Subject: floor robot, first enquiry

Good morning,

We mould plastic parts for appliance brands and now want a complete product to offer them: a battery robot that vacuums and mops hard floors in one pass. It is for flats with tiles, laminate and wood, and for owners with pets and long hair. We plan 100,000 a year at a factory cost of 60 euros, battery included.

It has to get under furniture with 85 mm of room, and drive between chair legs 340 mm apart and turn round there. Dry, it should weigh no more than 2.5 kg. It should cross 15 mm door sills and 10 degree ramps, travel at 0.25 m/s or more, and sweep to within 20 mm of a room's corner. It must not fall down stairs or mark furniture.

We need 2,000 Pa of suction and 100 minutes per charge at full suction, from a 14.4 V battery at an average of 20 W. It should hold 150 ml of dust and 180 ml of water, both emptied or filled without tools. It must not leave a puddle where it stands. With the dust container out, a 12 mm test finger must not reach the fan.

Our charging dock exists already. It has two sprung contacts 82 mm apart that press from below, gives 19 V at 0.6 A, and sends a 38 kHz infrared homing signal.

Our largest press closes with 400 tonnes. Assembly is by hand with electric screwdrivers, and our people have no time to adjust gears or sensors. Motors, electronics and metal parts we buy in.

Please tell us what you would propose.

Kind regards,
Product management

# The design

**Under the sofa, round the chair leg**

The two gaps come first. A body that turns in 340 mm can be a square with a 340 mm diagonal, but that is only 240 mm a side, or 57,600 mm² of floor plan. A round body of 300 mm gives 70,700 mm² and can turn almost anywhere it can enter. I take the round one. The wheel axis lies 4 mm ahead of the centre, so the tail sweeps a circle of 308 mm.

For height I weigh a laser turret against a gyroscope with wheel counts. A turret adds some 20 mm to a 73.7 mm body and no longer fits under 85 mm, and it costs money. The gyroscope and wheel encoders win, at the price of a less exact map. The gyroscope isn't in the model yet.

A round body leaves corners to something that reaches out. Two side brushes of 75 mm reach stand 89 mm to each side and 86 mm ahead. With the body against both walls, the corner is 89 mm from the brush's centre, so 14 mm stays unswept. Inward, the bristles just reach the ends of the mouth. A driven roller brush would need another gearmotor and would collect hair. On hard floors an open 72 x 11 mm mouth with a soft lip behind it will do.

From the front, the inside holds caster, battery, mouth, dust bin and fan, with a flat water tank under the tail. Four 18650 cells side by side in one layer would be about 74 mm deep and run into the caster's well, so I stack them two by two and lay the main board over them. The bin lifts out upward under a lid. A drawer at the back would have to pass the fan.

**Grip, sills and a wet cloth**

Each wheel sits on a swinging arm that is also its gear case. The arm lets the wheel drop 31 mm, so it keeps hold while a sill carries the belly. A spring pulls 9.4 N at 36.5 mm above the pivot, and the axle is 56 mm behind it: 9.4 x 36.5 / 56 = 6.1 N at the tyre. With water the robot weighs about 2.3 kg, or 22.6 N. The springs carry 12.2 N and leave the rest to caster and cloth, because the cloth needs pressure to clean.

On a 10 degree ramp the weight pulls back with 3.9 N. If the cloth presses with an estimated 4 N at a friction of 0.4, it adds 1.6 N. Together that is 5.5 N, or 0.09 N m per wheel, and it asks a friction of 0.45 from the tyres. Climbing a 15 mm edge needs 6.1 N x 27 mm = 0.17 N m while only the spring loads the wheel. If the arm is on its upper stop and the wheel lifts half the robot, it is 11.3 N x 27 mm = 0.31 N m, for a moment.

A brushed 370 motor gives 3.2 mN m at 6,500 rpm and costs less than a brushless one. Through 64:1 that is 102 rpm and 0.2 N m, or about 0.15 N m after gear losses; for the short peaks at a sill I allow 0.5 N m. At 90 rpm the 65 mm tyre runs at 0.31 m/s. Two gear stages of 8:1 would need an output gear 63 mm across, which leaves 0.9 mm to the floor before the case has a wall. Three stages of 4:1 keep it at 32 mm. At the 0.5 N m peak its teeth carry 0.5 / 0.0156 = 32 N; the 13-tooth pinion then sees about 40 MPa, which acetal stands for short times. The 4 mm steel axle runs in two sintered bushes, and the tyre's middle is only 4 mm from the centre of the nearer one.

The bumper's lower edge climbs from 13 mm at the sides to 17 mm at the nose, so a 15 mm sill passes beneath. The belly's 30 degree ramp and the caster's bowl-shaped fork then lift the front. The tank's front edge has a 30 degree ramp for the same reason.

The bumper slides 4 mm on two springs and can rock. Two microswitches tell left from right, and a rubber strip stands 0.8 mm proud to touch furniture first. Seven infrared sensors look ahead through a smoked window. Three cliff sensors watch the edge in front and at the sides.

**Air above, water below**

I buy the blower complete, with driver. Its 56 mm impeller at 19,000 rpm has a tip speed of 56 m/s. Air density times speed squared is 3,700 Pa, so 2,000 Pa asks a pressure coefficient of 0.54, which is reasonable. Air goes up a duct, past a rubber flap into the bin, through foam and a pleated filter, then through the fan to the tail vents. Foam seals close the joints between duct, bin and fan, kept narrow so that the bin lifts out lightly. Bars across the fan's port leave gaps of at most 7.9 mm.

For water, plain wicks under an open tank are cheapest, but they go on dripping when the robot stands. I seal the tank instead. A small pump lets air in through a duckbill valve, and only then does water leave through four felt wicks to the cloth.

**One press, two hands**

Chassis and upper shell are the largest mouldings. A 300 mm disc at 40 MPa needs 2.8 MN, about 290 tonnes, so each can be one piece in a single-cavity tool. They are ABS with walls of about 2 mm, drafted sides and rounded inside corners. Slides form the vents and ports. Bin and cover are clear ABS. The tank is two ABS mouldings welded by ultrasound.

Gears, caster fork and wheel, and the rear roller are moulded acetal. Tyres and brush hubs are TPE moulded round their cores, which saves fitting them. Axles, pivot pins and caster pins are cold-headed steel, the charging pads stamped brass, seals and filter foam die-cut. Gear centres are fixed by the mouldings and every infrared sensor has its own pocket, so nothing is adjusted.

Assembly starts with the chassis. Pads, sensors and caster go in, then each wheel module from below as a unit, with its spring hooked on from above. Brush drives, mouth, pump, duct, fan and boards follow. Leads run beside the bin well, with slack at the wheel arms. The upper shell goes on with eight screws from below, then bumper, battery, brushes and tank. Owners lift out the bin, pinch off the tank and pull off the brushes. The battery needs two screws. A wheel needs tank, bumper and shell off, because its spring hooks inside; I accept that.

**Against the brief**

- 85 mm gap: met, 74.5 mm over the lid's finger dome.
- Turning in 340 mm: met, 308 mm; the bristles bend.
- 2.5 kg: to be tested; I estimate 2.1 kg.
- 0.25 m/s: met by calculation, 0.31 m/s.
- 15 mm sill: to be tested. A sharp edge asks a friction of 27.4 / 17.5 = 1.6 unless the tread blocks hook on; if they slip, they must be deeper. Met at a slant of more than about 50 degrees, it strikes the bumper's lower ends and counts as an obstacle, so the control must turn the robot to face it.
- 10 degree ramp: torque met; grip on a wet floor to be tested. If it falls short of 0.45, stronger wheel springs must take load off the cloth.
- Corner: met by geometry, 14 mm, when the body touches both walls.
- Stairs: to be tested. No cliff sensor looks backward, so reversing must stay on floor already covered.
- Marks on furniture and hair in the wheels: to be tested. The bristles also brush the tyres.
- 2,000 Pa: to be tested, and only with the mouth sealed. With it open, the fan's 15 W hold about 15,000 rpm. The blower is rated at just 2,000 Pa, so any leak means a miss; I need one with a reserve.
- 14.4 V: met. 20 W and 100 minutes: to be tested; 36.7 Wh / 20 W gives 110 minutes, a thin margin for ageing cells. A 9% loss uses it up, so the pack needs more than 2.55 Ah.
- Dust 150 ml: to be tested; the bin has room for about 190 ml, but dust may pile up against flap and filter before it is full. Spread level, 150 ml reaches about the inlet's upper edge, so the bin must grow. Water 180 ml: met, about 210 ml. Both without tools: met.
- No puddle: to be tested, also when a part-empty tank warms up; the water this drives out must be reckoned against what the cloth holds.
- Test finger: met.
- Dock: met; pads at 82 mm centres, a charger for 19 V and 38 kHz receivers.
- 400 tonnes and no adjusting: met.
- 60 euros at 100,000 a year: not costed, nor the output shown; part prices, moulding cycles and assembly minutes are still to be worked out. Brushed wheel motors, no turret, no roller brush and a plain socket for the caster serve it.

design.py (build123d, millimetres) builds the pieces and their assembly, and ends with product, the parts list, where each made piece names the folder of its shop programs. Its other words: bodies: what moves as one, the first standing still; joins: how the copies of a body hold; joints: a tree, each at 0 in the pose drawn; after: joints that move first; stops: copies that meet at the end of a range; couples: gears, screws, belts and cables; followers: pushed along until they touch; rolls: how it runs on the floor; springs: their two ends; cables: drawn only; order: each copy with the way it comes from, and how far; show: about six seconds of the product at work; along: threaded on before the wire is fixed; bends: pressed aside as the other moves; limbs: a latch, tab or flap that bends as part of its piece; yearly: how many are made in a year; spec: the ratings, loads, sizes and flows of such a product; drives: what moves each axis. Part 1 of 4:

FILE: design.py
"""Slim round robot vacuum and mop. +y is forward, +x the robot's right, the floor is z = 0."""
import math
from functools import cache

from build123d import *


SIDES = (1, -1)  # right, left
WALL, DRAFT, FINE_DRAFT = 2.0, 1.0, 0.6
CORNER_R, ROOT_R = WALL / 2, WALL / 4  # inside corners of the mouldings: between walls, and at ribs, bosses and close neighbours
GAP = 0.2  # round doors and covers
PRESS, KNURL_PRESS = 0.08, 0.05  # interference of bushes, and of knurled pins under their crests, in plastic
GATE_ROOM = 0.5  # depth of the reliefs that clear a neighbour's gate mark
SEAT_PLAY = 0.1  # round the sensors, which hot-melt holds in their pockets
BIG, BIG_L, BIG_PILOT, BIG_CLEAR, BIG_BOSS = 3.0, 8, 2.4, 3.4, 6.4  # thread-forming screw 3 x 8
SMALL, SMALL_L, SMALL_PILOT, SMALL_CLEAR, SMALL_BOSS = 2.6, 8, 2.1, 3.0, 5.4  # thread-forming screw 2.6 x 8
TINY, TINY_L, TINY_PILOT, TINY_CLEAR = 2.2, 6, 1.75, 2.6  # thread-forming screw 2.2 x 6, for the boards
PIN, PIN_RUN, PIN_TIGHT = 2.0, 2.15, 1.96  # steel pins, their running bore and their bore in acetal

# Body
RADIUS, TOP = 150, 73.7
BELLY, BELLY_R = 10, 131
LEDGE, LEDGE_IN, LEDGE_R, LEDGE_Y = 15.3, 136, 144.5, -0.9  # the shelf round the belly, over the bumper's strip
NOSE_RISE, NOSE_Y, NOSE_R = 4, (74, 116), 136.5  # shelf and strip climb toward the nose, which passes over a 15 mm sill
NOSE_CORNER = 0.7  # under the shelf, where the bumper's strip comes close
NOSE_RAMP_Y, NOSE_RAMP = 124.5, 30  # the belly's ramp that then lifts it
STEP_Y, TAIL, TAIL_R = -35, 22, 142  # the raised floor over the tank
SEAM, DECK, DECK_T = 66, 68, 2.4
RIM_IN, RIM_LEDGE, RIM_TOP = 139.5, 70.3, 73.2
RIM = [(RADIUS, SEAM), (149.2, 68.2, 4), (148.8, RIM_TOP, 1.2), (146.9, RIM_TOP, 0.6), (144.5, RIM_LEDGE, 1), (RIM_IN, RIM_LEDGE)]
WALL_END, BUMPER_END, END_SLANT = -2.5, 6.5, 20  # the gap between tail wall and bumper
TOWERS = [(s * x, y) for s in SIDES for x, y in ((61, 113), (78, 17), (138, -24), (85, -105))]  # the rearmost pair
TOWER_TOP, TOWER_BORE = 58, 8
VENT_Z, VENT_PITCH, VENT_ROWS, VENT_HALF, VENT_OPEN, VENT_BAR = 55, 5.5, 5, 73, 47, 4
REAR_WINDOW_W, REAR_WINDOW_H, REAR_WINDOW_Z, REAR_WINDOW_T = 35, 6, 61, 1.1
SPEAKER_ANGLE, SPEAKER_Z, SPEAKER_R = 213, 47, 147.25
POCKET, HOOD, CURB = 14, 16, 19  # heights of the door pockets, their roofs, and the curbs round openings

# Top
PANEL_R, PANEL_FLAT, PANEL_DROOP = 139, 125, 1.1
PANEL_EDGE = TOP - PANEL_DROOP - WALL
LID_SEAM, LID_GAP = 63, 1.2
RING_Y, RING_OUT, RING_IN, INLAY_T = 73, 52, 41.5, 0.5
BUTTON_IN, BUTTON_OUT, BUTTON_HALF, BUTTON_ANGLE, BUTTON_TOP, BUTTON_TRAVEL = 43.2, 50, 14, 15.7, 74.3, 0.25
BUTTON_MID, BUTTON_FLANGE = (BUTTON_IN + BUTTON_OUT) / 2, TOP - WALL - 0.4  # the panel never holds a key down
DOME_R, DOME_TOP = 40, 74.5
HINGE_X, HINGE_W, HINGE_Y, HINGE_Z, HINGE_PIN_L, LID_OPEN = 94, 16, 75, 69, 24, 100
NECK_IN, NECK_T, NECK_PAD = 12.9, 3.6, 14.5  # the gooseneck, and half the width of the pads that spread its load
NECK_OUT = NECK_IN + NECK_T
PANEL_SCREWS, PANEL_SEAT = [(s * x, y) for s in SIDES for x, y in ((HINGE_X - NECK_PAD, 68), (HINGE_X + NECK_PAD, 68), (42, 118))], 64
MAGNET_Y, MAGNET_Z, MAGNET_D, MAGNET_T = -115, 69, 6, 2

# Bumper
STROKE, BUMPER_IN, BUMPER_LOW, BOSS_TOP = 4, 147.8, 22, 30
WINDOW_LOW, WINDOW_HIGH, WINDOW_END = 35, 55.5, 21
WINDOW_BARS, BAR_LAND = (58, 94, 125, 140), 1.2
BUFFER_LOW, BUFFER_HIGH, BUFFER_IN, BUFFER_OUT = 24, 31, 149.5, 150.8
STRIP_LOW, STRIP_IN, STRIP_END_IN, STRIP_SEAT = 13, 140.7, 139, 7.6
STRIP_SCREW_R, STRIP_SCREW_ANGLES = 145.5, (6.6, 40, 78.5, 101.5, 140, 173.4)
GUIDE_X, GUIDE_T, GUIDE_TOP = (52, 61), 1.5, 22.3  # two ribs on the strip run in closed slots of the shelf
ROCK, ROCK_ABOUT = 1.25, (0, 128)  # a knock on one flank turns the bumper about the far rib, 3 mm in
BUMP_SPRING_X, BUMP_SPRING_Y, BUMP_SPRING_Z, BUMP_SPRING_D, BUMP_SPRING_L, BUMP_SPRING_WIRE, BUMP_PEG_L = 41, 126, 26.5, 5, 13, 0.4, 8
BUMP_SWITCH_R, BUMP_SWITCH_ANGLE, BUMP_SWITCH_Z, BUMP_LEVER, BUMP_SLOPE = 138.5, 45, 30.5, 18, 10.5  # its long lever rests on the bumper's wall, and trips at 7 degrees, 1.7 mm into the stroke
SWITCH_SCREW_L, SWITCH_PILOT, SWITCH_STUD = 10, 1.6, 1.9

# Wheel modules; points of the arm are (y, z), those of well and cover (x, y)
TYRE_R, TYRE_BASE, TYRE_IN, TYRE_W, BLOCKS, BLOCK_W = 32.5, 30.3, 88.8, 17.5, 18, 5.6
HUB_R, HUB_IN, HUB_RIBS = 28, 87.6, 12
TYRE_ROOM, HOOD_Y, HOOD_LOW = 3, 36, 47  # over the tread, and the apron that catches what it throws forward
AXLE, AXLE_D, AXLE_IN, AXLE_L = (4, TYRE_R), 4, 90.5, 31
SPIGOT_D = 3.2  # the knurled ends of axle, pivot pin and caster stem, which pass their bearings and stop on a shoulder
PIVOT, PIVOT_IN, PIVOT_L, PIVOT_BOSS, DROP = (60, 22), 77.8, 49.2, 8.4, 32
PIVOT_FORK = (124.1, 127.3)  # the chassis takes the spring's pull at the pin's outer end
ARM_ANGLE, PIVOT_GRIP = 10, 8
ARM_LIFT = 1.2  # degrees left to the upper stop: the springs carry 12 N, and caster and cloth share the rest of the weight
STAGES = ((0.6, 13, 52), (0.5, 12, 48), (0.5, 12, 48))  # module, pinion, wheel, from the axle to the motor
SHIFT, BACKLASH = 0.3, 0.05
CENTRES = [sum(m * (a + b) / 2 for m, a, b in STAGES[:k]) for k in range(4)]
CASE_IN, CASE_WALL, CASE_SEAM, CASE_END_R, CASE_NOSE_R = 109.5, 1.6, 122, 18.3, 13
GEAR_PLANES = ((111.5, 114), (114.4, 117), (117.4, 121.6))
THRUST_D, GEAR_GATE_R = 3.8, 2.7  # the collars that the small gears run against, and their gate marks outside these
GEAR_PIN_IN, GEAR_PIN_L = 109.2, 16  # shut in between case and cover
CASE_SCREWS = ((27, 14), (38, -19), (-4, 19.6))  # along and across the arm
BUSH_D, BUSH_L, BUSH_X = 8, 4, (99.5, 112)
MOTOR_D, MOTOR_L, MOTOR_SCREW = 24.4, 30.8, 8.5  # size 370
PEG, PEG_D, SPRING_POST_D = (55, 58.5), 4, 3  # the wheel spring's anchors on arm and chassis
SPRING_X, SPRING_L, SPRING_D, SPRING_WIRE = 116.5, 82, 6, 0.7  # its length is taken inside the hooks, which go round peg and post
PEG_BARB, PEG_BARB_X, PEG_LEAD = 1, SPRING_X + 1, 10  # a barb keeps the front hook on its peg
EARS_X, EAR_W, LUG_T, ARM_TOP = (78, 93), 3, 3, 64
DROP_SWITCH, CAM_ANGLES, STAKE_D, STAKE_H = (102.5, 47.5, 14.5, 0), (200, 217), 3, 0.6
GUARD_Y, GUARD_TOP, DROP_LEAD_Y = 39.7, 21.3, 43.8  # a wall between the tread and the drop switch with its lead
WHEEL_WELL = [(86, -31, 2.5), (109.8, -31, 2.5), (109.8, -17.5), (126.2, -17.5, 2.5), (126.2, 52), (PIVOT_FORK[0], 54), (PIVOT_FORK[0], 66.4), (73.7, 66.4), (73.7, 39.5), (81, 39.5), (81, 30), (86, 30)]
WHEEL_COVER = [(58, 30.2, 7), (80.8, 30.2), (80.8, GUARD_Y), (108.9, GUARD_Y), (108.9, 48), (126, 48), (126, 51.9), (123.9, 53.9), (123.9, 66.2), (108, 66.2), (108, 67.6), (58, 67.6, 7)]
COVER_SCREWS, COVER_GATE = ((65, 36), (69.5, 62.5)), (WHEEL_COVER[0][0], 49)
SEAT_Z = 12.5  # under the heads of the screws in doors and covers

# Side brushes
BRUSH, BRUSH_R, BRUSH_PHASE = (89, 86), 75, -21
MOUND_R, MOUND_LOW, COLLAR_R, RECESS_R = 30, 7.3, 17.5, 15.5
BRUSH_ARM_Z, BRUSH_ARM_R, TUFT_D, TUFT_IN, CORE_R, CORE_Z, HUB_TOP = 5.1, 26, 2.5, 20, 8.6, 4.2, 9.5
BRUSH_ARMS, HUB_LOW, BRUSH_KNEE, BRUSH_DIP = (0, 120, 240), 2.8, 18.5, 12  # the arms' ends point down, so that the bristles lie bent on the floor
POST_D, POST_END, CORE_FLOOR, SHANK, SHANK_TOP, SHANK_BARB = 8, HUB_TOP + GAP, 5.6, 4.4, 21, 18.4
BRUSH_MOTOR, BRUSH_EARS, BRUSH_EAR_Z = (68, 95), ((105, 75.5), (71, 75), (76, 110)), 22

# Caster
CASTER_Y, CASTER_WELL_R, CASTER_ROOF, CASTER_SOCKET = 110.5, 21, 33, 42
CASTER_R, CASTER_W, TRAIL, CASTER_PIN_L = 11.5, 20, 6.5, 28
FORK_R, FORK_TOP, FORK_THROAT = 19.6, 25.6, 1.9
STEM_L, PIN_HEAD, CASTER_SEAT, FORK_BOSS = 18, 7, 10, CASTER_ROOF - 0.1

# Battery and charging
DOOR, DOOR_SCREWS, DOOR_TABS = (-45, 45, 43, 88), ((40, 52), (40, 78.5)), (55, 76)
BAY, BAY_ROOF, LEAD_HOLE = (-43, 36.2, 46, 85), 50, (-41.5, -33, 60.5, 71.5)
PACK, PACK_AT, PACK_OUTLET = (70, 37, 36.6), (0, 65.5), (52, 36)  # four 18650 cells, two by two
COUPLER, COUPLER_AT = (6.4, 12.9, 22), (-39, 66, 25)  # Molex Micro-Fit 3.0 plug and socket in the battery lead
PAD_X, PAD_Y, PAD_W, PAD_T = 41, 113, 17, 0.4
PAD_GRIP, PAD_TAB, PAD_LEG_W, PAD_RELIEF = 3, 4, 5, 0.6

# Air
MOUTH = (-36, 36, 28.5, 39.5)
FRAME = [(-39, 13), (39, 13), (55, 27), (55, 44), (35.5, 25.5), (-35.5, 25.5), (-55, 44), (-55, 27)]
FRAME_LOW, FRAME_SEAT, FRAME_SCREWS = 6.8, 8.4, ((-50, 33), (-30, 18.5), (0, 18.5), (30, 18.5), (50, 33))
LIP_T, LIP_LOW, WING_LOW, FRAME_CLAMP = 1.2, 0.8, 4, 9.15
WELL_W, WELL_L, WELL_Y, WELL_FLOOR, WELL_R, WELL_DRAFT = 132, 66, -13, 27, 8, 3
PORT_W, PORT_H, PORT_Z, SEAL_RIM, SEAL_T, SEAL_GAP, SNOUT_RIM = 60, 18, 46, 2.5, 3, 2.2, 5  # narrow seals, so that the bin lifts out lightly
DUCT_HALF, DUCT_FRONT, DUCT_TOP, DUCT_SCREWS = 38, 41.4, 61, ((-43, 27), (43, 27))
BIN_WALL, BIN_TOP, BIN_RIM, BIN_RUNNER, BIN_LIFT = 1.8, 64, 61.9, 18.5, 50
BIN_HINGE, BIN_LUG, BIN_LUG_R, BIN_OPEN = (-66.3, BIN_RIM), (17, 20), 2.4, 180  # the cover's hinge, at the left end
BIN_CATCH_Z, CATCH_T, CATCH_W, CATCH_LOW, CATCH_BARB, CATCH_OPEN = 50, 1.35, 16, 46, 0.8, 5.5  # its thumb latch, at the right end
WELL_BAYS = ((-70.2, 22.5, 56), (69.4, 10.5, 44))  # end, half width and floor of the room for hinge and latch; unequal, they let the bin in one way only
GASKET_T, GASKET_W, BEAD_W, BEAD_TOP = 2, 4, 0.8, 62.65  # a bead on the rim squeezes the foam by a third
FILTER_W, FILTER_H, FILTER_T, FILTER_RIM, FOAM_T, FOAM_PINCH = 72, 32, 8, 3, 3, 1.4  # the pinched foam keeps both filters in the open bin
HANDLE_HALF, HANDLE_Z, HANDLE_T, HANDLE_W, HANDLE_REACH, HANDLE_LUG, HANDLE_BORE = 46.7, 68.2, 4.2, 8.5, 29, 50.4, 2.3
HANDLE_UP = 75  # short of upright, so that it falls back by itself
FAN_Y, FAN_EAR_X, FAN_EAR_Z, FAN_LOW = -92, 41, 34, 26.5
FLAP_T, FAN_SEAT_T, BATTERY_PAD_T = 0.5, 3, 2

# Water
TANK_LOW, TANK_SEAM, TANK_TOP, TANK_FRONT, TANK_HALF = 3, 5, 18, STEP_Y - 0.4, 133
TANK_FACE, SKI, SKI_TOP = -47, 30, 11.4  # ahead of the tank's front wall its base rises to the belly, and rides over sills
WELD_W, WELD_H, WELD_TRAP = 0.9, 0.7, (1.4, 0.25)  # the energy director on the base, and the groove round it that its melt fills
LATCH_X, LATCH_Z, LATCH_BARB, LATCH_TRAVEL = (135.2, 137.6), (17.9, 20.9), 0.8, 1.3  # the latches' noses
TONGUE, TONGUE_Z, TONGUE_POINT, SOCKET_FLARE = (45, 70, -25), (12.3, 14.7), 4, 0.9
FILLER_ANGLE, FILLER_R, FILLER_D = 310, 132, 12
ROLLER_Y, ROLLER_R, ROLLER_W, ROLLER_PIN_L = -134, 4, 5, 14  # it clears the floor by 1 mm, and takes the tail on sills
WICKS, WICK_D, WICK_T = [(x, -76) for x in (-90, -30, 30, 90)], 6, 4
NOZZLE_Z, VALVE_SEAT, VALVE_Y, PUMP_Y, PUMP_EAR_X, PUMP_EAR_Z = 13.4, 4.2, TANK_FRONT - GAP, -31, 10, 20
CLOTH_Z, TAPE_Y, TAPE = 2.4, (-60, -104), (190, 10)

# Boards and sensors
BOARD_T = 1.6
MAIN_BOARD, MAIN_Z, MAIN_HOLES = (-65, 65, 45, 105), 56, ((-33, 51), (30, 51), (-33, 80), (30, 80))
MAIN_LEFT, MAIN_RIGHT, MAIN_REAR, MAIN_FRONT = MAIN_BOARD
SOCKETS = {  # where their mouths lie on the main board's edge
    "left wheel": (-47.5, MAIN_REAR), "pump": (18, MAIN_REAR), "right wheel": (47.5, MAIN_REAR),
    "fan": (MAIN_RIGHT, 64), "right sensors": (MAIN_RIGHT, 84), "right brush": (MAIN_RIGHT, 96),
    "tail": (MAIN_LEFT, 54), "battery": (MAIN_LEFT, 69.5), "left sensors": (MAIN_LEFT, 84), "left brush": (MAIN_LEFT, 96),
    "dock": (-40, MAIN_FRONT), "bumper": (-27, MAIN_FRONT), "front cliff": (-14, MAIN_FRONT), "buttons": (0, MAIN_FRONT), "front sensors": (38, MAIN_FRONT),
}
PLUG_Z, ALLEY_X, ALLEY_Z, DROP_PIN = MAIN_Z + BOARD_T + 2.3, 70, 36, 5  # where the leads run
BUTTON_BOARD, BUTTON_BOARD_Z, BUTTON_HOLES = (-28, 28, 110, 128), 60.4, ((-23, 120), (23, 120))
RADIO_BOARD, RADIO_Z, RADIO_HOLES = (-100, -64, -92, -56), 34, ((-96, -60.5), (-68, -60.5))
LIGHT_ANGLE, LIGHT_D = 83.3, 4  # the status light, under the power key
BUTTON_SOCKET, RADIO_SOCKET = (0, BUTTON_BOARD[3]), ((RADIO_BOARD[0] + RADIO_BOARD[1]) / 2, RADIO_BOARD[3])
CLIFF, CLIFF_Z = (22, 6, 12), 16.5
CLIFFS = ((138.8, 14, CLIFF_Z), (138, 90, CLIFF_Z + NOSE_RISE), (138.8, 166, CLIFF_Z))  # radius, angle, height
EYE, EYE_R, EYE_Z = (10, 4.4, 7), 135.9, 41  # infrared sensor housing
EYE_ANGLES, RECEIVER_ANGLES = (42, 58, 74, 90, 106, 122, 138), (82, 98)
SIDE_EYE, REAR_EYE = (128.8, 27.5, 42), (140, 266, 57)  # x, y, z of wall sensor and side receiver; radius, angle, height of the rear receiver
CARRIER_IN, CARRIER_OUT, CARRIER_END, CARRIER_SCREW_R, CARRIER_SCREW_ANGLES = 134.3, 141.7, 38, 138.7, (50, 130)

# Loudspeaker 20 x 4
SPEAKER_D = 20  # outside diameter
SPEAKER_H = 4  # depth over all
SPEAKER_RIM = 1.6  # width of the gasket on the rim
SPEAKER_RIM_H = 0.5  # gasket thickness
SPEAKER_TRAY = 2  # basket depth, rim to floor
SPEAKER_FLOOR = 14.6  # diameter of the basket's floor
SPEAKER_CUP = 10  # magnet cup diameter
SPEAKER_VENT = 1.6  # vents in the floor

# Subminiature microswitch 13 x 6
SW_HX = -5.4  # lever's hinge along x
SW_HY = 5.3  # lever's hinge above the mounting holes
SW_REACH = 10.8  # lever's length from its hinge
SW_LIFT = 12.5  # lever's slope at rest
SW_WIDE = 3.2  # lever width
SW_ROLLER = 0  # roller diameter, 0 for a plain lever
SW_RISE = 0  # roller's axis above the lever
SW_L = 12.8  # case length
SW_H = 6.5  # case height
SW_T = 5.8  # case thickness
SW_BELOW = 1.5  # mounting holes above the case's foot
SW_PITCH = 6.5  # between the mounting holes
SW_HOLE = 2  # mounting hole
SW_PX = -1.5  # plunger from the middle, along x
SW_PD = 1.6  # plunger diameter
SW_TX = [-5.08, 0, 5.08]  # terminals along x
SW_TERM_W = 1.2  # terminal width
SW_TERM_L = 3.5  # terminal length
SW_TERM_T = 0.5  # terminal thickness
SW_EYE = 0  # hole in the terminal, 0 for none
SW_PRESSED = 3.5  # the lever's slope when it is held in

# Grooved pin ISO 8746 2 x 8
GROOVED_PIN_D = 2  # shank and drilled hole
GROOVED_PIN_L = 8  # length under the head
GROOVED_PIN_OVER = 2.15  # diameter over the ridges beside the grooves, before it is driven
GROOVED_PIN_DK = 3.5  # head diameter
GROOVED_PIN_K = 1.2  # head height
GROOVED_PIN_C = 0.6  # length of the tapered tip

# Tactile switch 6 x 6 x 5
TACT_W, TACT_H, TACT_HB, TACT_BUTTON = 6, 5, 3.5, 3.5

CUT, KEEP = Mode.SUBTRACT, Mode.INTERSECT


def tan(degrees):
    return math.tan(math.radians(degrees))


def polar(r, angle, centre=(0, 0)):
    return centre[0] + r * math.cos(math.radians(angle)), centre[1] + r * math.sin(math.radians(angle))


def both(points):
    return [(s * x, y) for s in SIDES for x, y in points]


def rect(x0, x1, y0, y1, r=0):
    with BuildSketch(mode=Mode.PRIVATE) as sketch:
        with Locations(((x0 + x1) / 2, (y0 + y1) / 2)):
            RectangleRounded(abs(x1 - x0), abs(y1 - y0), r) if r else Rectangle(abs(x1 - x0), abs(y1 - y0))
    return sketch.sketch


def disc(d, *centres):
    with BuildSketch(mode=Mode.PRIVATE) as sketch:
        with Locations(*(centres or [(0, 0)])):
            Circle(d / 2)
    return sketch.sketch


def poly(points):
    """A closed outline; a third number rounds that corner."""
    area = sum(a[0] * b[1] - b[0] * a[1] for a, b in zip(points, [*points[1:], points[0]]))
    with BuildSketch(mode=Mode.PRIVATE) as sketch:
        Polygon(*[p[:2] for p in (points if area > 0 else points[::-1])], align=None)
        for x, y, r in (p for p in points if len(p) > 2):
            fillet(sketch.vertices().sort_by_distance((x, y, 0))[0], r)
    return sketch.sketch


def sector(r0, r1, a0, a1, centre=(0, 0)):
    with BuildSketch(mode=Mode.PRIVATE) as sketch:
        with BuildLine():
            inner, outer = (CenterArc(centre, r, a0, a1 - a0) for r in (r0, r1))
            Line(inner @ 0, outer @ 0)
            Line(inner @ 1, outer @ 1)
        make_face()
    return sketch.sketch


def tangents(a, ra, b, rb):
    """The ends of the line that touches two circles, on the right of the way from a to b."""
    way = math.degrees(math.atan2(b[1] - a[1], b[0] - a[0])) - math.degrees(math.acos((ra - rb) / math.dist(a, b)))
    return polar(ra, way, a), polar(rb, way, b), way


def belt(*circles):
    """The outline of a belt round circles (centre, radius), given anticlockwise."""
    runs = [tangents(*a, *b) for a, b in zip(circles, [*circles[1:], circles[0]])]
    with BuildSketch(mode=Mode.PRIVATE) as sketch:
        with BuildLine():
            for (centre, r), before, after in zip(circles, [runs[-1], *runs], runs):
                ThreePointArc(before[1], polar(r, before[2] + (after[2] - before[2]) % 360 / 2, centre), after[0])
                Line(after[0], after[1])
        make_face()
    return sketch.sketch


def grown(sketch, by):
    with BuildSketch(mode=Mode.PRIVATE) as result:
        add(sketch)
        offset(amount=by, kind=Kind.INTERSECTION)
    return result.sketch


def flipped(sketch):
    return sketch.mirror(Plane.YZ)


def paired(sketch):
    return sketch + flipped(sketch)


def on_level(edge, *levels):
    return any(all(abs((edge @ t).Z - z) < 0.01 for t in (0, 0.5, 1)) for z in levels)


def upright(edge):
    return abs((edge % 0.5).Z) > 0.9


def sharp_edges(part, inside=True, room=0):
    """The edges at which two faces meet in a sharp inside corner, or in an outside one; both faces run on for so much room."""
    seen, found = {}, ShapeList()
    for face in part.faces():
        for edge in face.edges():
            if (other := seen.setdefault(edge, face)) is not face:
                at, way = edge @ 0.5, edge % 0.5
                a, b = face.normal_at(at), other.normal_at(at)
                if 40 < a.get_angle(b) < 140 and (a.cross(b).dot(way) < 0) == inside:
                    if not room or all(f.distance_to(at + v * room) < 0.2 for f, v in ((face, a.cross(way)), (other, way.cross(b)))):
                        found.append(edge)
    return found


def prism(sketch, z0, z1, draft=DRAFT, mode=Mode.ADD, on=Plane.XY, edge=0):
    """Extrudes a sketch from z0 to z1; it narrows on the way by the draft, and edge rounds its far end."""
    way, solids = Vector(0, 0, z1 - z0), []
    for face in sketch.faces():
        solid = Solid.extrude(face.moved(Pos(0, 0, z0)), way)
        if draft:
            walls = [f for f in solid.faces() if abs(f.normal_at().Z) < 0.5]
            solid = solid.draft(walls, Plane((0, 0, z0), z_dir=way), draft)
        if edge:
            solid = solid.fillet(edge, solid.edges().filter_by(lambda e: on_level(e, z1)))
        solids.append(solid.moved(on.location))
    add(solids, mode=mode)


def bore(sketch, z0, z1, on=Plane.XY):
    prism(sketch, z0, z1, 0, CUT, on)


def turned(profile, mode=Mode.ADD, at=((0, 0),), on=Plane.XY):
    """Revolves a profile of (r, z) about z."""
    solid = Solid.revolve(poly(profile).face().moved(Plane.XZ.location), 360, Axis.Z)
    add([solid.moved(on.location * Pos(*p)) for p in at], mode=mode)


FRONT_VIEW = Plane.XZ  # sketch (x, z); its normal points to the rear
SIDE_VIEW = Plane.YZ  # sketch (y, z); its normal points to the right


def on_arm(along, across=0):
    return polar(across, ARM_ANGLE + 90, polar(along, ARM_ANGLE, AXLE))


def swung(point, by):
    """Where a point of the wheel arm lies when the arm has dropped by so many degrees."""
    angle = math.degrees(math.atan2(point[1] - PIVOT[1], point[0] - PIVOT[0]))
    return polar(math.dist(point, PIVOT), angle + by, PIVOT)


def behind(end):
    """All that lies behind the slanted cut that meets the rim at y = end."""
    outer, inner = end - (200 - RADIUS) * tan(END_SLANT), end + (RADIUS - 130) * tan(END_SLANT)
    return poly([(200, outer), (130, inner), (-130, inner), (-200, outer), (-200, -200), (200, -200)])


def ahead(end):
    return rect(-199, 199, -40, 199) - behind(end)


def wall_radius(z):
    return RADIUS - (SEAM - z) * tan(DRAFT)


def well_outline(out, z):
    """The bin well's inside at height z, grown by out."""
    out -= (DECK - z) * tan(WELL_DRAFT)
    return rect(-WELL_W / 2 - out, WELL_W / 2 + out, WELL_Y - WELL_L / 2 - out, WELL_Y + WELL_L / 2 + out, WELL_R + out)


def well_bay(end, half):
    return rect(end / 2, end, WELL_Y - half, WELL_Y + half, 2)


def well_y(side, out, z):
    """Where the well's front (1) or rear (-1) wall lies at height z, moved outward by out."""
    return WELL_Y + side * (WELL_L / 2 + out - (DECK - z) * tan(WELL_DRAFT))


def on_well(side, out):
    return Plane((0, well_y(side, out, PORT_Z), PORT_Z), x_dir=(-side, 0, 0), z_dir=(0, side, -tan(WELL_DRAFT)))


def port():
    return rect(-PORT_W / 2, PORT_W / 2, PORT_Z - PORT_H / 2, PORT_Z + PORT_H / 2, 2)


def ledge_outline():
    return disc(2 * LEDGE_R, (0, LEDGE_Y))


def under_nose(z, back=0):
    """In the side view: all under a level z that climbs toward the nose."""
    return poly([(-170, 0), (170, 0), (170, z + NOSE_RISE), (NOSE_Y[1] - back, z + NOSE_RISE, 100), (NOSE_Y[0] - back, z, 100), (-170, z)])


def knocked(point, back, turn):
    """Where a point of the bumper lies when this has slid back and turned."""
    angle = math.degrees(math.atan2(point[1] - ROCK_ABOUT[1], point[0] - ROCK_ABOUT[0]))
    return polar(math.dist(point, ROCK_ABOUT), angle + turn, (ROCK_ABOUT[0], ROCK_ABOUT[1] - back))


def seat_notch(seat, play):
    """Room in the shelf for a screw seat on the strip's right half; play: what is left when that flank is knocked right in."""
    r, middle = STRIP_SEAT / 2, knocked(seat, ROCK_BACK, 0)
    circles = [(seat, r + 0.4), (knocked(seat, STROKE, 0), r + 0.4), (knocked(seat, ROCK_BACK, ROCK), r + 0.4), (knocked(seat, ROCK_BACK, -ROCK), r + play)]
    return belt(*sorted(circles, key=lambda c: math.atan2(c[0][1] - middle[1], c[0][0] - middle[0])))


def guide_outline(back=0, inner_play=0, outer_play=0):
    """The strip's two guide ribs or, with the stroke behind them, their slots."""
    band = disc(2 * (STRIP_IN + 0.1 + GUIDE_T)) - disc(2 * (STRIP_IN + 0.1), (0, -back))
    return band & paired(rect(GUIDE_X[0] - inner_play, GUIDE_X[1] + outer_play, 0, RADIUS))


def guide_slots():
    return guide_outline(STROKE, 0.6, 0.15)


def pivot_notch():
    return rect(PIVOT_FORK[0] - 1, PIVOT_FORK[1], PIVOT[0] - SPIGOT_D / 2 - 0.05, PIVOT[0] + SPIGOT_D / 2 + 0.05)


def switch_holes(x, y, _, turn):
    return [polar(s * SW_PITCH / 2, turn, (x, y)) for s in (-1, 1)]


def door_outline():
    return rect(*DOOR, 3) + rect(-9, 9, DOOR[3] - 1, DOOR[3] + 4)


def cliff_outline(r, angle, out):
    return Rot(0, 0, angle) * rect(r - CLIFF[1] / 2 - out, r + CLIFF[1] / 2 + out, -CLIFF[0] / 2 - out, CLIFF[0] / 2 + out)


def eye_outline(r, angle, out):
    return Rot(0, 0, angle) * rect(r - out, r + EYE[1] + out, -EYE[0] / 2 - out, EYE[0] / 2 + out)


STRIP_SCREWS = [polar(STRIP_SCREW_R, a) for a in STRIP_SCREW_ANGLES]
CARRIER_SCREWS = [polar(CARRIER_SCREW_R, a) for a in CARRIER_SCREW_ANGLES]
BUTTONS = [polar(BUTTON_MID, 90 - s * BUTTON_ANGLE, (0, RING_Y)) for s in SIDES]
TUBE_END, GEAR_SEAT = EARS_X[1] + EAR_W + GAP, BUSH_X[1] + BUSH_L + GAP  # where the shoulders of pivot pin and axle lie
SPRING_HOOK = PEG[0] + PEG_D / 2 - SPRING_L  # where the rear hook bears on its post
SPRING_POST = SPRING_HOOK + SPRING_POST_D
STATUS_LIGHT = polar(BUTTON_MID, LIGHT_ANGLE, (0, RING_Y))
ROCK_BACK = GUIDE_X[1] * tan(ROCK)
BUMP_SWITCH = (*polar(BUMP_SWITCH_R, BUMP_SWITCH_ANGLE), BUMP_SWITCH_Z, BUMP_SWITCH_ANGLE - 90)
SWITCH_SCREWS, SWITCH_PINS = (both([p]) for p in switch_holes(*BUMP_SWITCH))
FILLER = polar(FILLER_R, FILLER_ANGLE)


# ---------------------------------------------------------------- chassis
@cache
def tub(inset):
    """The body's lower skin as a solid, inset by so much; it runs past the seam when inset."""
    top, slope = SEAM + 5 * inset, (LEDGE_IN - BELLY_R) / (LEDGE - BELLY)
    with BuildPart() as flat:  # what lies under the flat belly, between the brush mounds
        prism(rect(-160, 160, -160, 160), 0, BELLY + inset, 0)
        for s in SIDES:
            mound = [(0, MOUND_LOW + inset), (COLLAR_R - 1, MOUND_LOW + inset), (MOUND_R + 5, BELLY + 1 + inset), (0, BELLY + 1 + inset)]
            turned(mound, CUT, on=Plane((s * BRUSH[0], BRUSH[1], 0), x_dir=(s, 0, 0), z_dir=(0, 0, 1)))
        if inset == WALL:
            fillet([e for e in flat.edges().filter_by(GeomType.CIRCLE) if on_level(e, BELLY + WALL)], MOUND_R / 2)
    with BuildPart() as tank_room:
        turned([(0, 0), (160, 0), (160, TAIL + inset * 1.4 + 0.75 * (160 - TAIL_R)), (TAIL_R - inset * 0.5, TAIL + inset, 8), (0, TAIL + inset)])
        prism(rect(-170, 170, -170, STEP_Y + inset + 0.2), 0, 45, DRAFT, KEEP)
    with BuildPart() as belly:
        foot, skin = BELLY_R - inset * 0.45, NOSE_R - inset
        turned([(0, 5), (foot - (BELLY + inset - 5) * slope, 5), (skin, BELLY + inset + (skin - foot) / slope, WALL), (skin + 0.15, 25), (0, 25)])
        ramp = [(NOSE_RAMP_Y - inset * 0.27 + run, BELLY + inset + run * tan(NOSE_RAMP)) for run in (-10, 20)]
        bore(poly([*ramp, (ramp[1][0], 0), (ramp[0][0], 0)]), -RADIUS, RADIUS, SIDE_VIEW)
    with BuildPart() as body:
        turned([(0, LEDGE + inset), (wall_radius(LEDGE) - inset, LEDGE + inset, 1.5 - inset * 0.5), (wall_radius(top) - inset, top), (0, top)])
        bore(under_nose(LEDGE + inset, STROKE), -160, 160, SIDE_VIEW)
        add(belly.part)
        add([flat.part, tank_room.part], mode=CUT)
        if inset == 0:
            fillet(sharp_edges(body.part), NOSE_CORNER)
        if inset == WALL:
            fillet([e for e in sharp_edges(body.part, inside=False) if (at := e @ 0.5).Z < BOSS_TOP and (at.Y < STEP_Y or math.hypot(at.X, at.Y) < NOSE_R)], CORNER_R)
    return body.part


@cache
def wall_band(depth):
    """The outer so many millimetres of the tail wall."""
    with BuildPart() as band:
        turned([(wall_radius(25) - depth, 25), (170, 25), (170, 70), (wall_radius(70) - depth, 70)])
    return band.part


def chassis_fittings():
    """Wells, towers, bosses and ribs that stand on the chassis floor."""
    low = BELLY - 2
    with BuildPart() as inside:
        prism(disc(TOWER_BORE + 3.6, *TOWERS), low, TOWER_TOP + 1.5, FINE_DRAFT)
        prism(disc(TOWER_BORE + 5, *both([TOWERS[2]])), low, LEDGE + WALL)  # these stand on the shelf's edge
        # wheel wells: curb, roof of the cover's pocket, dirt walls, spring posts
        prism(paired(grown(poly(WHEEL_WELL), 2)), low, CURB)
        prism(paired(rect(56, 110, 28, 69.6, 6)), low, HOOD)
        prism(disc(BIG_BOSS, *both(COVER_SCREWS)), low, 22.5)
        prism(paired(poly([(83.2, 29), (83.2, -33.8), (112.6, -33.8), (112.6, -31), (86, -31, CORNER_R), (86, 29)]) + rect(126.2, 129, -15, SIDE_EYE[1] + 6.6)), low, ARM_TOP, FINE_DRAFT)
        prism(paired(rect(81, 84.5, 13, 21)), low, TOWER_TOP + 1.5, FINE_DRAFT)
        fork = rect(PIVOT_FORK[0] - 0.1, PIVOT_FORK[1] + 0.6, PIVOT[0] - 5.8, PIVOT[0] + 4.4)
        prism(paired(fork), low, CURB, 0)
        prism(paired(rect(PIVOT_FORK[0], PIVOT_FORK[1] - 0.1, PIVOT[0] - 5.7, PIVOT[0] + 4.3) - pivot_notch()), CURB, PIVOT[1] + 2.5, FINE_DRAFT)
        post = rect(SPRING_X - 1.9, SPRING_X + 1.9, SPRING_POST - 11, SPRING_POST + 0.5, 1) + rect(SPRING_X - 6, SPRING_X + 6, SPRING_POST - 11.8, SPRING_POST - 8.4)
        prism(paired(post), low, PEG[1] - 0.5, FINE_DRAFT)  # the hook lies on its top, at the post's root
        prism(disc(SPRING_POST_D, *both([(SPRING_X, SPRING_POST - SPRING_POST_D / 2)])), PEG[1] - 5, PEG[1] + 5, FINE_DRAFT)
        # brush drives and caster
        prism(paired(disc(2 * COLLAR_R + 0.8, BRUSH)), low, LEDGE + WALL)
        prism(disc(SMALL_BOSS + 0.4, *both(BRUSH_EARS)), low, BRUSH_EAR_Z)
        prism(disc(2 * (CASTER_WELL_R + WALL), (0, CASTER_Y)) + rect(-6, 6, BAY[3], CASTER_Y), low, CASTER_ROOF + WALL)
        prism(disc(8.4, (0, CASTER_Y)), CASTER_ROOF, CASTER_SOCKET)
        # battery bay, with the main board's bosses on its roof
        prism(grown(rect(*DOOR, 3), WALL), low, HOOD)
        prism(grown(rect(*BAY, 2), WALL), low, BAY_ROOF + WALL)
        prism(disc(BIG_BOSS + 0.6, *DOOR_SCREWS), low, 22.5)
        prism(disc(SMALL_BOSS, *MAIN_HOLES), BAY_ROOF, MAIN_Z)
        prism(paired(rect(49, 51.6, 70, 78) + rect(30, 38, 98, 100.6)), low, MAIN_Z, FINE_DRAFT)
        # mouth
        prism(rect(-DUCT_HALF - 0.2, DUCT_HALF + 0.2, well_y(1, WALL + SEAL_GAP, CURB) - 0.2, DUCT_FRONT + 0.2), low, CURB)
        prism(disc(BIG_BOSS, *DUCT_SCREWS) + rect(-43, 43, 26, 28), low, CURB)
        prism(disc(SMALL_BOSS + 1.2, *FRAME_SCREWS), low, CURB - 0.6)
        # bumper slots, spring seats with flared cheeks, and sensors
        prism(guide_outline(STROKE + 1.5, 2.4, 2) + (disc(2 * RADIUS) - disc(2 * STRIP_IN) & paired(rect(GUIDE_X[0] - 2.4, GUIDE_X[1] + 2, 0, RADIUS))), low, GUIDE_TOP, 0)
        x, y = BUMP_SPRING_X, BUMP_SPRING_Y + 0.2
        cheek = [(2.6, y), (4.2, y + 3.5), (5.7, y + 3.5), (5.7, y + 2.5), (4.4, y - 2.6)]
        prism(paired(poly([(x + u, v) for u, v in cheek] + [(x - u, v) for u, v in cheek[::-1]])), low, BUMP_SPRING_Z + 4, FINE_DRAFT)
        for r, angle, z in CLIFFS:
            prism(cliff_outline(r, angle, 1.5), low, z + 6)
        prism(rect(-10.5, 10.5, CASTER_Y + CASTER_WELL_R - 3, CLIFFS[1][0] - 3.3), low, CLIFFS[1][2] + 6)
        x, y, z = SIDE_EYE
        prism(paired(rect(x - 1, x + 2.2, y - 6.7, y + 6.7)), low, z + EYE[2] - 2, FINE_DRAFT)
        r, angle, z = REAR_EYE
        prism(Rot(0, 0, angle) * (rect(r - 2.3, r + 3.4, -6.8, 6.8) - rect(r + 0.4, RADIUS, -4, 4)), TAIL, z + EYE[2] - 2, FINE_DRAFT)
        prism(disc(SMALL_BOSS + 0.5, *CARRIER_SCREWS), low, EYE_Z - WALL, FINE_DRAFT)
        prism(paired(rect(PAD_X - 11, PAD_X + 11, PAD_Y - 5, PAD_Y + 5)), low, BELLY + PAD_GRIP)
        prism(paired(rect(44.3, 55.6, 36.6, 39.2)), low, PLUG_Z + 2.5, FINE_DRAFT)  # combs for the leads
        prism(paired(rect(ALLEY_X - 1.7, ALLEY_X + 4.4, 2, 4.8)), low, ALLEY_Z + 6, FINE_DRAFT)
        # tank sockets, pump, fan, radio board, speaker
        prism(paired(rect(TONGUE[0] - 2.2, TONGUE[1] + 2.2, STEP_Y, TONGUE[2] + 2.8)), low, 17)
        prism(disc(SMALL_BOSS + 0.3, *both([(PUMP_EAR_X, PUMP_Y + 6)])), low, PUMP_EAR_Z)
        prism(disc(BIG_BOSS + 0.3, *both([(FAN_EAR_X, FAN_Y)])), TAIL, FAN_EAR_Z)
        prism(disc(SMALL_BOSS + 0.4, *RADIO_HOLES) + rect(-97, -95, -82, -76) + rect(-69, -67, -82, -76), TAIL, RADIO_Z)
        prism(paired(rect(50, 52.4, -146, -52)), TAIL, 56, FINE_DRAFT)  # exhaust chamber
        ribs = paired(rect(51, 140, -53.6, -52.1) + rect(51, 107.5, -88, -86.5) + rect(106, 107.5, -88, -33) + rect(74, 75.5, -112, -34) + rect(51, 75.5, -112, -110.5) + rect(24, 25.5, -146, -52))
        prism(ribs + rect(-51, 51, -122, -120.5) + rect(-51, 51, -66, -64.5), TAIL, TAIL + 9, FINE_DRAFT)
        prism(paired(rect(22, 23.5, -34, 22) + rect(74, 75.5, -34, 14) + rect(22.5, 84, -4, -2.5)), low, HOOD + 1, FINE_DRAFT)
        prism(paired(rect(DOOR[1] + 1, 64, 81.5, 83)), low, HOOD - 1, FINE_DRAFT)
        prism(Rot(0, 0, SPEAKER_ANGLE) * (rect(SPEAKER_R - 2.4, 152, -12.4, 12.4) - rect(140, 153, -9.9, 9.9)), TAIL, SPEAKER_Z + 4, FINE_DRAFT)
        prism(Rot(0, 0, SPEAKER_ANGLE) * rect(SPEAKER_R - 3, 152, -1, 1), TAIL, SPEAKER_Z - SPEAKER_D / 2, FINE_DRAFT)
        add(tub(WALL / 2), mode=KEEP)
    return inside.part


def vent_cuts():
    rows = [VENT_Z - k * VENT_PITCH for k in range(VENT_ROWS)]
    w, z0, z1 = REAR_WINDOW_W / 2, REAR_WINDOW_Z - REAR_WINDOW_H / 2, REAR_WINDOW_Z + REAR_WINDOW_H / 2
    with BuildPart() as grooves:
        prism(Sketch() + [rect(-VENT_HALF, VENT_HALF, z - 1.2, z + 1.2, 1.1) for z in rows] + rect(-w, w, z0, z1, 1.2), 100, 160, 0, on=FRONT_VIEW)
        add(wall_band(REAR_WINDOW_T), mode=KEEP)
    with BuildPart() as slots:
        prism(paired(Sketch() + [rect(VENT_BAR, VENT_OPEN, z - 1.2, z + 1.2) for z in rows[:-1]]) + rect(2 - w, w - 2, z0 + 1.2, z1 - 1.2), 135, 160, 0, on=FRONT_VIEW)
        centre = (polar(RADIUS, SPEAKER_ANGLE)[1], SPEAKER_Z)
        holes = [centre, *((centre[0] + 0.85 * u, centre[1] + v) for u, v in (polar(5.5, a) for a in range(0, 360, 45)))]
        prism(disc(1.5, *holes), -135, -118, 0, on=SIDE_VIEW)
        add(wall_band(WALL + 0.3), mode=KEEP)
    return grooves.part + slots.part

def chassis_cuts():
    with BuildPart() as pockets:
        # from below
        prism(paired(poly(WHEEL_WELL)), 6, CURB, 0.5)
        prism(paired(pivot_notch()), CURB, POCKET, -8)
        x, y = COVER_GATE
        relief = rect(x - GAP - GATE_ROOM, x + 1, y - 2, y + 2)  # for the cover's gate mark
        (_, y0), (x, y1) = WHEEL_COVER[1:3]
        through = rect(x - 1, x + 3, y0 - GAP, y1 + 1)  # beside the cover's edge its pocket opens into the well
        prism(paired(grown(poly(WHEEL_COVER), GAP) + relief + through), 6, POCKET, 0.5, edge=ROOT_R)
        prism(grown(door_outline(), GAP), BELLY - 1, POCKET, 0.5, edge=ROOT_R)
        prism(rect(*BAY, 2), BELLY, BAY_ROOF, DRAFT, edge=CORNER_R)
        prism(disc(2 * CASTER_WELL_R, (0, CASTER_Y)), 6, CASTER_ROOF, DRAFT, edge=CORNER_R)
        prism(disc(2 * RECESS_R, *both([BRUSH])), 6, BELLY + WALL, DRAFT, edge=CORNER_R)
        prism(disc(TOWER_BORE, *TOWERS), 6, TOWER_TOP - WALL, FINE_DRAFT, edge=ROOT_R)
        prism(rect(-33, 33, -21, 9, 3), BELLY - 1, BELLY + 0.3, 0)  # for the rating label
        prism(paired(rect(PAD_X - 12, PAD_X + 12, PAD_Y - 11, PAD_Y + 11, 3)), BELLY - 1, BELLY + PAD_T, 0)
        # from above
        prism(disc(2 * RECESS_R, *both([BRUSH])), LEDGE + WALL + NOSE_RISE, POCKET, DRAFT, edge=CORNER_R)
        prism(rect(MOUTH[0], MOUTH[1], well_y(1, WALL + SEAL_GAP, CURB) + WALL, MOUTH[3], CORNER_R + 0.2), CURB + 1, BELLY + WALL, DRAFT, edge=CORNER_R)
        prism(disc(BIG_BOSS + 0.4, *TOWERS), TOWER_TOP + 2, TOWER_TOP, 5)  # cups that locate the shell
        for r, angle, z in CLIFFS:
            prism(cliff_outline(r, angle, SEAT_PLAY), z, z + 8, 0)
        prism(paired(Pos(0, SIDE_EYE[1]) * eye_outline(SIDE_EYE[0], 0, SEAT_PLAY)), SIDE_EYE[2], SEAM, -FINE_DRAFT)
        prism(eye_outline(*REAR_EYE[:2], SEAT_PLAY), REAR_EYE[2], SEAM, -FINE_DRAFT)
        x = SOCKETS["right wheel"][0]
        prism(paired(rect(x - 1.35, x + 1.35, 30, 42) + rect(x + DROP_PIN - 1.15, x + DROP_PIN + 1.15, 30, 42)), SEAM, PLUG_Z - 0.8, FINE_DRAFT)  # slots of the combs
        prism(paired(rect(60, ALLEY_X + 1.9, 0, 8)), SEAM, ALLEY_Z - 0.8, FINE_DRAFT)
        prism(Sketch() + [rect(DOOR[0] - 4, DOOR[0] - GAP + 0.1, y - 4.3, y + 4.3) for y in DOOR_TABS], BELLY + WALL, CURB, 0)
    with BuildPart() as openings:
        prism(rect(*MOUTH, 3), 6, POCKET, 0)
        for r, angle, z in CLIFFS:
            prism(cliff_outline(r, angle, -1), 6, z + 1, 0)
        notches = [seat_notch(seat, play) for seat, play in zip(STRIP_SCREWS, (0.4, 0, 0.4))]  # the middle one stops the rocking bumper
        prism(paired(Sketch() + notches) + guide_slots(), BELLY, GUIDE_TOP + 1, 0)
        prism(rect(*LEAD_HOLE, 1.5), BAY_ROOF - 1, MAIN_Z, 0)
        prism(disc(BIG_CLEAR, *TOWERS) + disc(AXLE_D + 0.15, (0, CASTER_Y)), 20, SEAM, 0)
        prism(disc(POST_D + 1, *both([BRUSH])), 6, CURB, 0)
        prism(paired(Sketch() + [rect(PAD_X + s * (PAD_W / 2 - 1.2), PAD_X + s * (PAD_W / 2 + 0.15), PAD_Y - PAD_LEG_W / 2 - 0.15, PAD_Y + PAD_LEG_W / 2 + 0.15) for s in SIDES]), 6, CURB, 0)
    with BuildPart() as pilots:
        prism(disc(BIG_PILOT, *both(COVER_SCREWS), *DOOR_SCREWS), POCKET - 1, 21.3, 0)
        prism(disc(BIG_PILOT, *DUCT_SCREWS), BELLY + 1.4, CURB + 1, 0)
        prism(disc(BIG_PILOT, *both([(FAN_EAR_X, FAN_Y)])) + disc(TINY_PILOT, *RADIO_HOLES), TAIL + 1.5, FAN_EAR_Z + 1, 0)
        prism(disc(SMALL_PILOT, *FRAME_SCREWS), 6, FRAME_SEAT + SMALL_L + 0.7, 0)
        prism(disc(SMALL_PILOT, *both([(PUMP_EAR_X, PUMP_Y + 6)])), BELLY + WALL + 0.5, PUMP_EAR_Z + 1, 0)
        prism(disc(SMALL_PILOT, *both(BRUSH_EARS)), BRUSH_EAR_Z - 6.6, BRUSH_EAR_Z + 1, 0)
        prism(disc(SMALL_PILOT, *CARRIER_SCREWS), LEDGE + NOSE_RISE + WALL, EYE_Z, 0)
        prism(disc(TINY_PILOT, *MAIN_HOLES), BAY_ROOF + 1, MAIN_Z + 1, 0)
        # from behind
        prism(tongue_sockets(), -STEP_Y + 1, -TONGUE[2] - 0.8, FINE_DRAFT, on=FRONT_VIEW)
        prism(tongue_sockets(SOCKET_FLARE), 0.3 - STEP_Y, -3 - STEP_Y, 20, on=FRONT_VIEW)
        prism(disc(2.5, (0, NOZZLE_Z)) + latch_windows(), -STEP_Y - 3, -STEP_Y + 1, 0, on=FRONT_VIEW)
    return pockets.part, openings.part, pilots.part


def on_open_floor(edge):
    """Clear of the narrow shelf round the belly, of the brush collars, and of the curbs' tops, where the wheel wells open."""
    x, y, _ = edge @ 0.5
    return not on_level(edge, CURB) and (y < STEP_Y or math.hypot(x, y) < BELLY_R - WALL and math.dist((abs(x), y), BRUSH) > COLLAR_R + 1)


@cache
def make_chassis():
    with BuildPart() as collars:  # round the brush hubs
        turned([(0, MOUND_LOW), (COLLAR_R - 0.3, MOUND_LOW), (COLLAR_R, LEDGE + NOSE_RISE), (0, LEDGE + NOSE_RISE)], at=both([BRUSH]))
        add(tub(WALL * 0.75), mode=CUT)
    with BuildPart() as chassis:
        add(tub(0))
        add(tub(WALL), mode=CUT)
        prism(ahead(WALL_END) & rect(-199, 199, -40, 40), LEDGE + WALL, SEAM + 1, -3, CUT)  # the bumper takes the wall's place in front
        add(chassis_fittings())
        bore(ahead(WALL_END) - ledge_outline(), 0, SEAM)
        add(collars.part)
        prism(paired(rect(50, 52.4, -128, STEP_Y + 1)), TAIL + 0.5, TANK_TOP, 5)  # rails on which the tail rests on the tank
        fillet(sharp_edges(chassis.part, room=1).filter_by(on_open_floor), ROOT_R)
        for cuts in chassis_cuts():
            add(cuts, mode=CUT)
        add(vent_cuts(), mode=CUT)
        ribs = [COUPLER_AT[1] + s * (COUPLER[1] / 2 + 1) for s in SIDES]  # they locate the pack and the socket for its plug
        prism(Sketch() + [rect(BAY[0] - 0.5, PACK_AT[0] - PACK[0] / 2 - GAP, y - 0.95, y + 0.95) for y in ribs], BAY_ROOF + 0.5, COUPLER_AT[2])
        fillet([e for e in sharp_edges(chassis.part) if upright(e) and e.length > 20 and BAY[0] < (e @ 0.5).X < BAY[0] + 1], ROOT_R)
    return chassis.part


def tongue_sockets(flare=0):
    out = GAP + flare
    return paired(rect(TONGUE[0] - out, TONGUE[1] + out, TONGUE_Z[0] - out, TONGUE_Z[1] + out))


def latch_windows():
    return paired(rect(LATCH_X[0] - LATCH_TRAVEL, LATCH_X[1] + GAP, LATCH_Z[0] - 0.5, LATCH_Z[1] + 0.5))


def make_rear_window():
    w, h = REAR_WINDOW_W / 2 - 0.1, REAR_WINDOW_H / 2 - 0.1
    with BuildPart() as window:
        prism(rect(-w, w, REAR_WINDOW_Z - h, REAR_WINDOW_Z + h, 1.1), 100, 160, 0, on=FRONT_VIEW)
        add(wall_band(REAR_WINDOW_T), mode=KEEP)
        add(wall_band(0), mode=CUT)
    return window.part


def screw_seats(points):
    prism(disc(8.6, *points), BELLY + 1, POCKET)
    prism(disc(6.2, *points), 6, SEAT_Z, DRAFT, CUT)
    bore(disc(BIG_CLEAR, *points), 6, CURB)


def make_battery_door():
    outline = door_outline() - disc(2 * CASTER_WELL_R, (0, CASTER_Y))
    with BuildPart() as door:
        prism(outline, BELLY + WALL, BELLY)
        prism(grown(rect(*DOOR, 3), -0.3) - grown(rect(*DOOR, 3), -1.7), BELLY + WALL, POCKET)  # its rim clears the pocket's corner
        prism(Sketch() + [rect(DOOR[0] - 3, DOOR[0] + 1, y - 4, y + 4) for y in DOOR_TABS], BELLY + WALL, POCKET - 0.4)
        screw_seats(DOOR_SCREWS)
    return door.part


def pad_with_legs(end):
    """end: the corners (x, z) of the right leg's end, from its outer face round to its inner."""
    half, bend = PAD_W / 2, PAD_T
    with BuildPart() as pad:
        prism(rect(-half, half, -half, half, 1), 0, PAD_T, 0)
        bore(paired(rect(half - PAD_T - bend, half + 1, -PAD_LEG_W / 2 - PAD_RELIEF, PAD_LEG_W / 2 + PAD_RELIEF)), -1, 1)  # bend reliefs
        leg = poly([(0, 0), (half, 0, bend + PAD_T), *end, (half - PAD_T, PAD_T, bend), (0, PAD_T)])
        prism(paired(leg), -PAD_LEG_W / 2, PAD_LEG_W / 2, 0, on=FRONT_VIEW)
    return pad.part


def make_charging_pad():
    """Its legs pass through the floor and are folded over inside."""
    half, top = PAD_W / 2, PAD_GRIP + PAD_T
    return pad_with_legs([(half, top, 2 * PAD_T), (half - PAD_TAB, top), (half - PAD_TAB, PAD_GRIP), (half - PAD_T, PAD_GRIP, PAD_T)])


# ---------------------------------------------------------------- top
@cache
def make_upper_shell():
    with BuildPart() as hollow:
        turned([(RIM_IN + 2, SEAM - 3), (146.3, SEAM - 3), (146.1, RIM_LEDGE - 1, ROOT_R), (144.8, RIM_LEDGE - WALL), (RIM_IN + 2.1, RIM_LEDGE - WALL, CORNER_R)])
        prism(behind(WALL_END - 2.5), SEAM - 3, TOP, DRAFT, KEEP)
        prism(disc(BIG_BOSS + 0.4, *TOWERS), RIM_LEDGE, SEAM - 3, DRAFT, CUT)
    with BuildPart() as arches:  # over the tyres
        for s in SIDES:
            prism(disc(2 * (TYRE_R + TYRE_ROOM + WALL), AXLE) & rect(-50, 50, DECK - 1, TOP), s * (TYRE_IN - 4), s * (TYRE_IN + TYRE_W + 4), 0, on=SIDE_VIEW)
    with BuildPart() as apron:  # the deck's front, whose round edge clears the corner inside the bumper
        prism(ledge_outline(), SEAM, DECK, 0, edge=CORNER_R + GAP)
        bore(behind(WALL_END - 1), SEAM, DECK)
    with BuildPart() as shell:
        turned([*RIM, (RIM_IN - 0.1, SEAM), (146, SEAM), (146, SEAM - 1.8), (147.6, SEAM - 1.8), (147.8, SEAM)])
        prism(behind(WALL_END), SEAM - 3, TOP, DRAFT, KEEP)
        prism(disc(2 * RIM_IN + 2), SEAM, DECK, 0)
        add(apron.part)
        fillet([e for e in sharp_edges(shell.part) if on_level(e, DECK) and e.length > RIM_IN], CORNER_R)
        add(hollow.part, mode=CUT)
        prism(disc(2 * RIM_IN - 4) + disc(BIG_BOSS + 3, *both([TOWERS[3]])), SEAM, DECK - DECK_T, 30)
        prism(well_outline(WALL, SEAM), SEAM, WELL_FLOOR - WALL, WELL_DRAFT, edge=CORNER_R + WALL)  # bin well
        for end, half, floor in WELL_BAYS:
            prism(grown(well_bay(end, half), WALL - GAP), SEAM, floor - WALL, WELL_DRAFT, edge=CORNER_R + WALL)
        fillet([e for e in sharp_edges(shell.part) if abs((e @ 0.5).X) < WELL_W and abs((e @ 0.5).Y) < WELL_L], CORNER_R)
        ribs = sector(118, 119.4, 200, 340) + paired(rect(66, 132, -41.4, -40) + rect(55, 56.4, -122, -46)) + rect(-105, 105, -71.4, -70)
        prism(ribs, SEAM, SEAM - 5, FINE_DRAFT)
        prism(disc(BIG_BOSS, *TOWERS), SEAM, TOWER_TOP)
        prism(disc(BIG_BOSS + 4.4, *PANEL_SCREWS), SEAM, PANEL_SEAT - WALL)
        prism(disc(SMALL_BOSS, *BUTTON_HOLES), SEAM, BUTTON_BOARD_Z + BOARD_T)
        prism(paired(rect(CASE_IN - 0.5, CASE_IN + LUG_T + 0.5, 0, 6)), SEAM, swung((0, ARM_TOP), -ARM_LIFT)[1])  # upper stops of the wheel arms
        add(arches.part)
        for s in SIDES:
            bore(disc(2 * (TYRE_R + TYRE_ROOM), AXLE), s * (TYRE_IN - 2), s * (TYRE_IN + TYRE_W + 2), SIDE_VIEW)
        prism(paired(rect(83.4, CASE_IN - 1, HOOD_Y, HOOD_Y + 1.6) + rect(83.4, 85, 29.6, HOOD_Y + 1)), SEAM, HOOD_LOW, FINE_DRAFT)
        fillet([e for e in sharp_edges(shell.part, room=1) if (e @ 0.5).Z < SEAM], ROOT_R)
        prism(paired(rect(HINGE_X - HINGE_PIN_L / 2 - 1.6, HINGE_X + HINGE_PIN_L / 2 + 1.6, HINGE_Y - 3, HINGE_Y + 3)), DECK, HINGE_Z + PIN_RUN / 2)  # hinge saddles
        prism(disc(MAGNET_D + 3, (0, MAGNET_Y)), DECK, MAGNET_Z)
        prism(well_outline(0, DECK + 1), DECK + 1, WELL_FLOOR, WELL_DRAFT, CUT, edge=CORNER_R)
        for end, half, floor in WELL_BAYS:
            prism(well_bay(end, half), DECK + 1, floor, WELL_DRAFT, CUT, edge=CORNER_R)
        bore(disc(6, (0, WELL_Y)), WELL_FLOOR - 0.6, WELL_FLOOR + 1)  # room for the bin's gate mark
        prism(disc(BIG_BOSS + 0.6, *PANEL_SCREWS), DECK + 1, PANEL_SEAT, DRAFT, CUT)
        bore(paired(rect(HINGE_X - HINGE_W / 2 - 0.3, HINGE_X + HINGE_W / 2 + 0.3, HINGE_Y - NECK_OUT - 1.2, HINGE_Y + 5.5)), SEAM - 1, TOP)
        bore(paired(rect(HINGE_X - HINGE_PIN_L / 2 - 0.3, HINGE_X + HINGE_PIN_L / 2 + 0.3, HINGE_Y - PIN_RUN / 2, HINGE_Y + PIN_RUN / 2)), HINGE_Z - PIN_RUN / 2, TOP)
        bore(disc(MAGNET_D + 0.1, (0, MAGNET_Y)), MAGNET_Z - MAGNET_T, TOP)
        bore(disc(BIG_CLEAR, *PANEL_SCREWS) + disc(5.4, *BUTTONS) + disc(LIGHT_D, STATUS_LIGHT), SEAM - 6, TOP)
        bore(disc(BIG_PILOT, *TOWERS), TOWER_TOP - 1, SEAM)
        bore(disc(TINY_PILOT, *BUTTON_HOLES), BUTTON_BOARD_Z, DECK - 0.9)
        bore(port(), -60, -WELL_Y, FRONT_VIEW)
        bars = paired(Sketch() + [rect(x - 0.7, x + 0.7, 0, SEAM) for x in (PORT_W * k / 14 for k in (1, 3, 5))])  # they keep fingers from the fan
        bore(port() - bars, -WELL_Y, 60, FRONT_VIEW)
    return shell.part


def edge_radius(z):
    return PANEL_R - 0.1 * (z - PANEL_EDGE)


def top_plate():
    """Panel and lid as one disc, with the seat of the ring."""
    turned([(0, TOP), (PANEL_FLAT + 4, TOP, 60), (edge_radius(TOP - PANEL_DROOP), TOP - PANEL_DROOP, 0.6), (PANEL_R, PANEL_EDGE), (PANEL_FLAT + 4, TOP - WALL), (0, TOP - WALL)])
    bore(disc(2 * RING_OUT + 1, (0, RING_Y)) - disc(2 * RING_IN - 1, (0, RING_Y)), TOP - INLAY_T, TOP + 1)


def ahead_of_seam():
    return rect(-160, 160, LID_SEAM + LID_GAP / 2, 160)


def behind_seam():
    return rect(-160, 160, -160, LID_SEAM - LID_GAP / 2)


def button_outline(out=0):
    return grown(sector(BUTTON_IN, BUTTON_OUT, 90 - BUTTON_HALF, 90 + BUTTON_HALF), out) if out else sector(BUTTON_IN, BUTTON_OUT, 90 - BUTTON_HALF, 90 + BUTTON_HALF)


def button_holes():
    return Sketch() + [Pos(0, RING_Y) * Rot(0, 0, s * BUTTON_ANGLE) * button_outline(GAP) for s in SIDES]


def make_front_panel():
    under = TOP - WALL
    with BuildPart() as panel:
        top_plate()
        prism(disc(BIG_BOSS, *PANEL_SCREWS), under + 0.5, PANEL_SEAT)
        prism(rect(-78, 78, 68, 69.2) + rect(-70, 70, 98, 99.2) + paired(rect(35, 36.2, 69, 99)) + sector(131, 132.2, 42, 138), under + 0.5, DECK, FINE_DRAFT)  # ribs
        prism(paired(rect(HINGE_X - NECK_PAD, HINGE_X + NECK_PAD, 60, HINGE_Y - 4)), under + 0.5, HINGE_Z + NECK_T / 2)  # the open lid's stops
        keepers = rect(HINGE_X - HINGE_PIN_L / 2 - 1, HINGE_X + HINGE_PIN_L / 2 + 1, HINGE_Y - 0.7, HINGE_Y + 0.7) - rect(HINGE_X - HINGE_W / 2 - 0.7, HINGE_X + HINGE_W / 2 + 0.7, 0, 100)
        prism(paired(keepers), under + 0.5, HINGE_Z + PIN_RUN / 2)  # they hold the hinge pins down
        prism(ahead_of_seam(), PANEL_SEAT - 1, TOP + 1, 0, KEEP)
        bore(button_holes(), under - 0.1, TOP + 1)
        prism(disc(BIG_PILOT + 0.08, *PANEL_SCREWS), PANEL_SEAT, under - 0.3, FINE_DRAFT, CUT)
    return panel.part
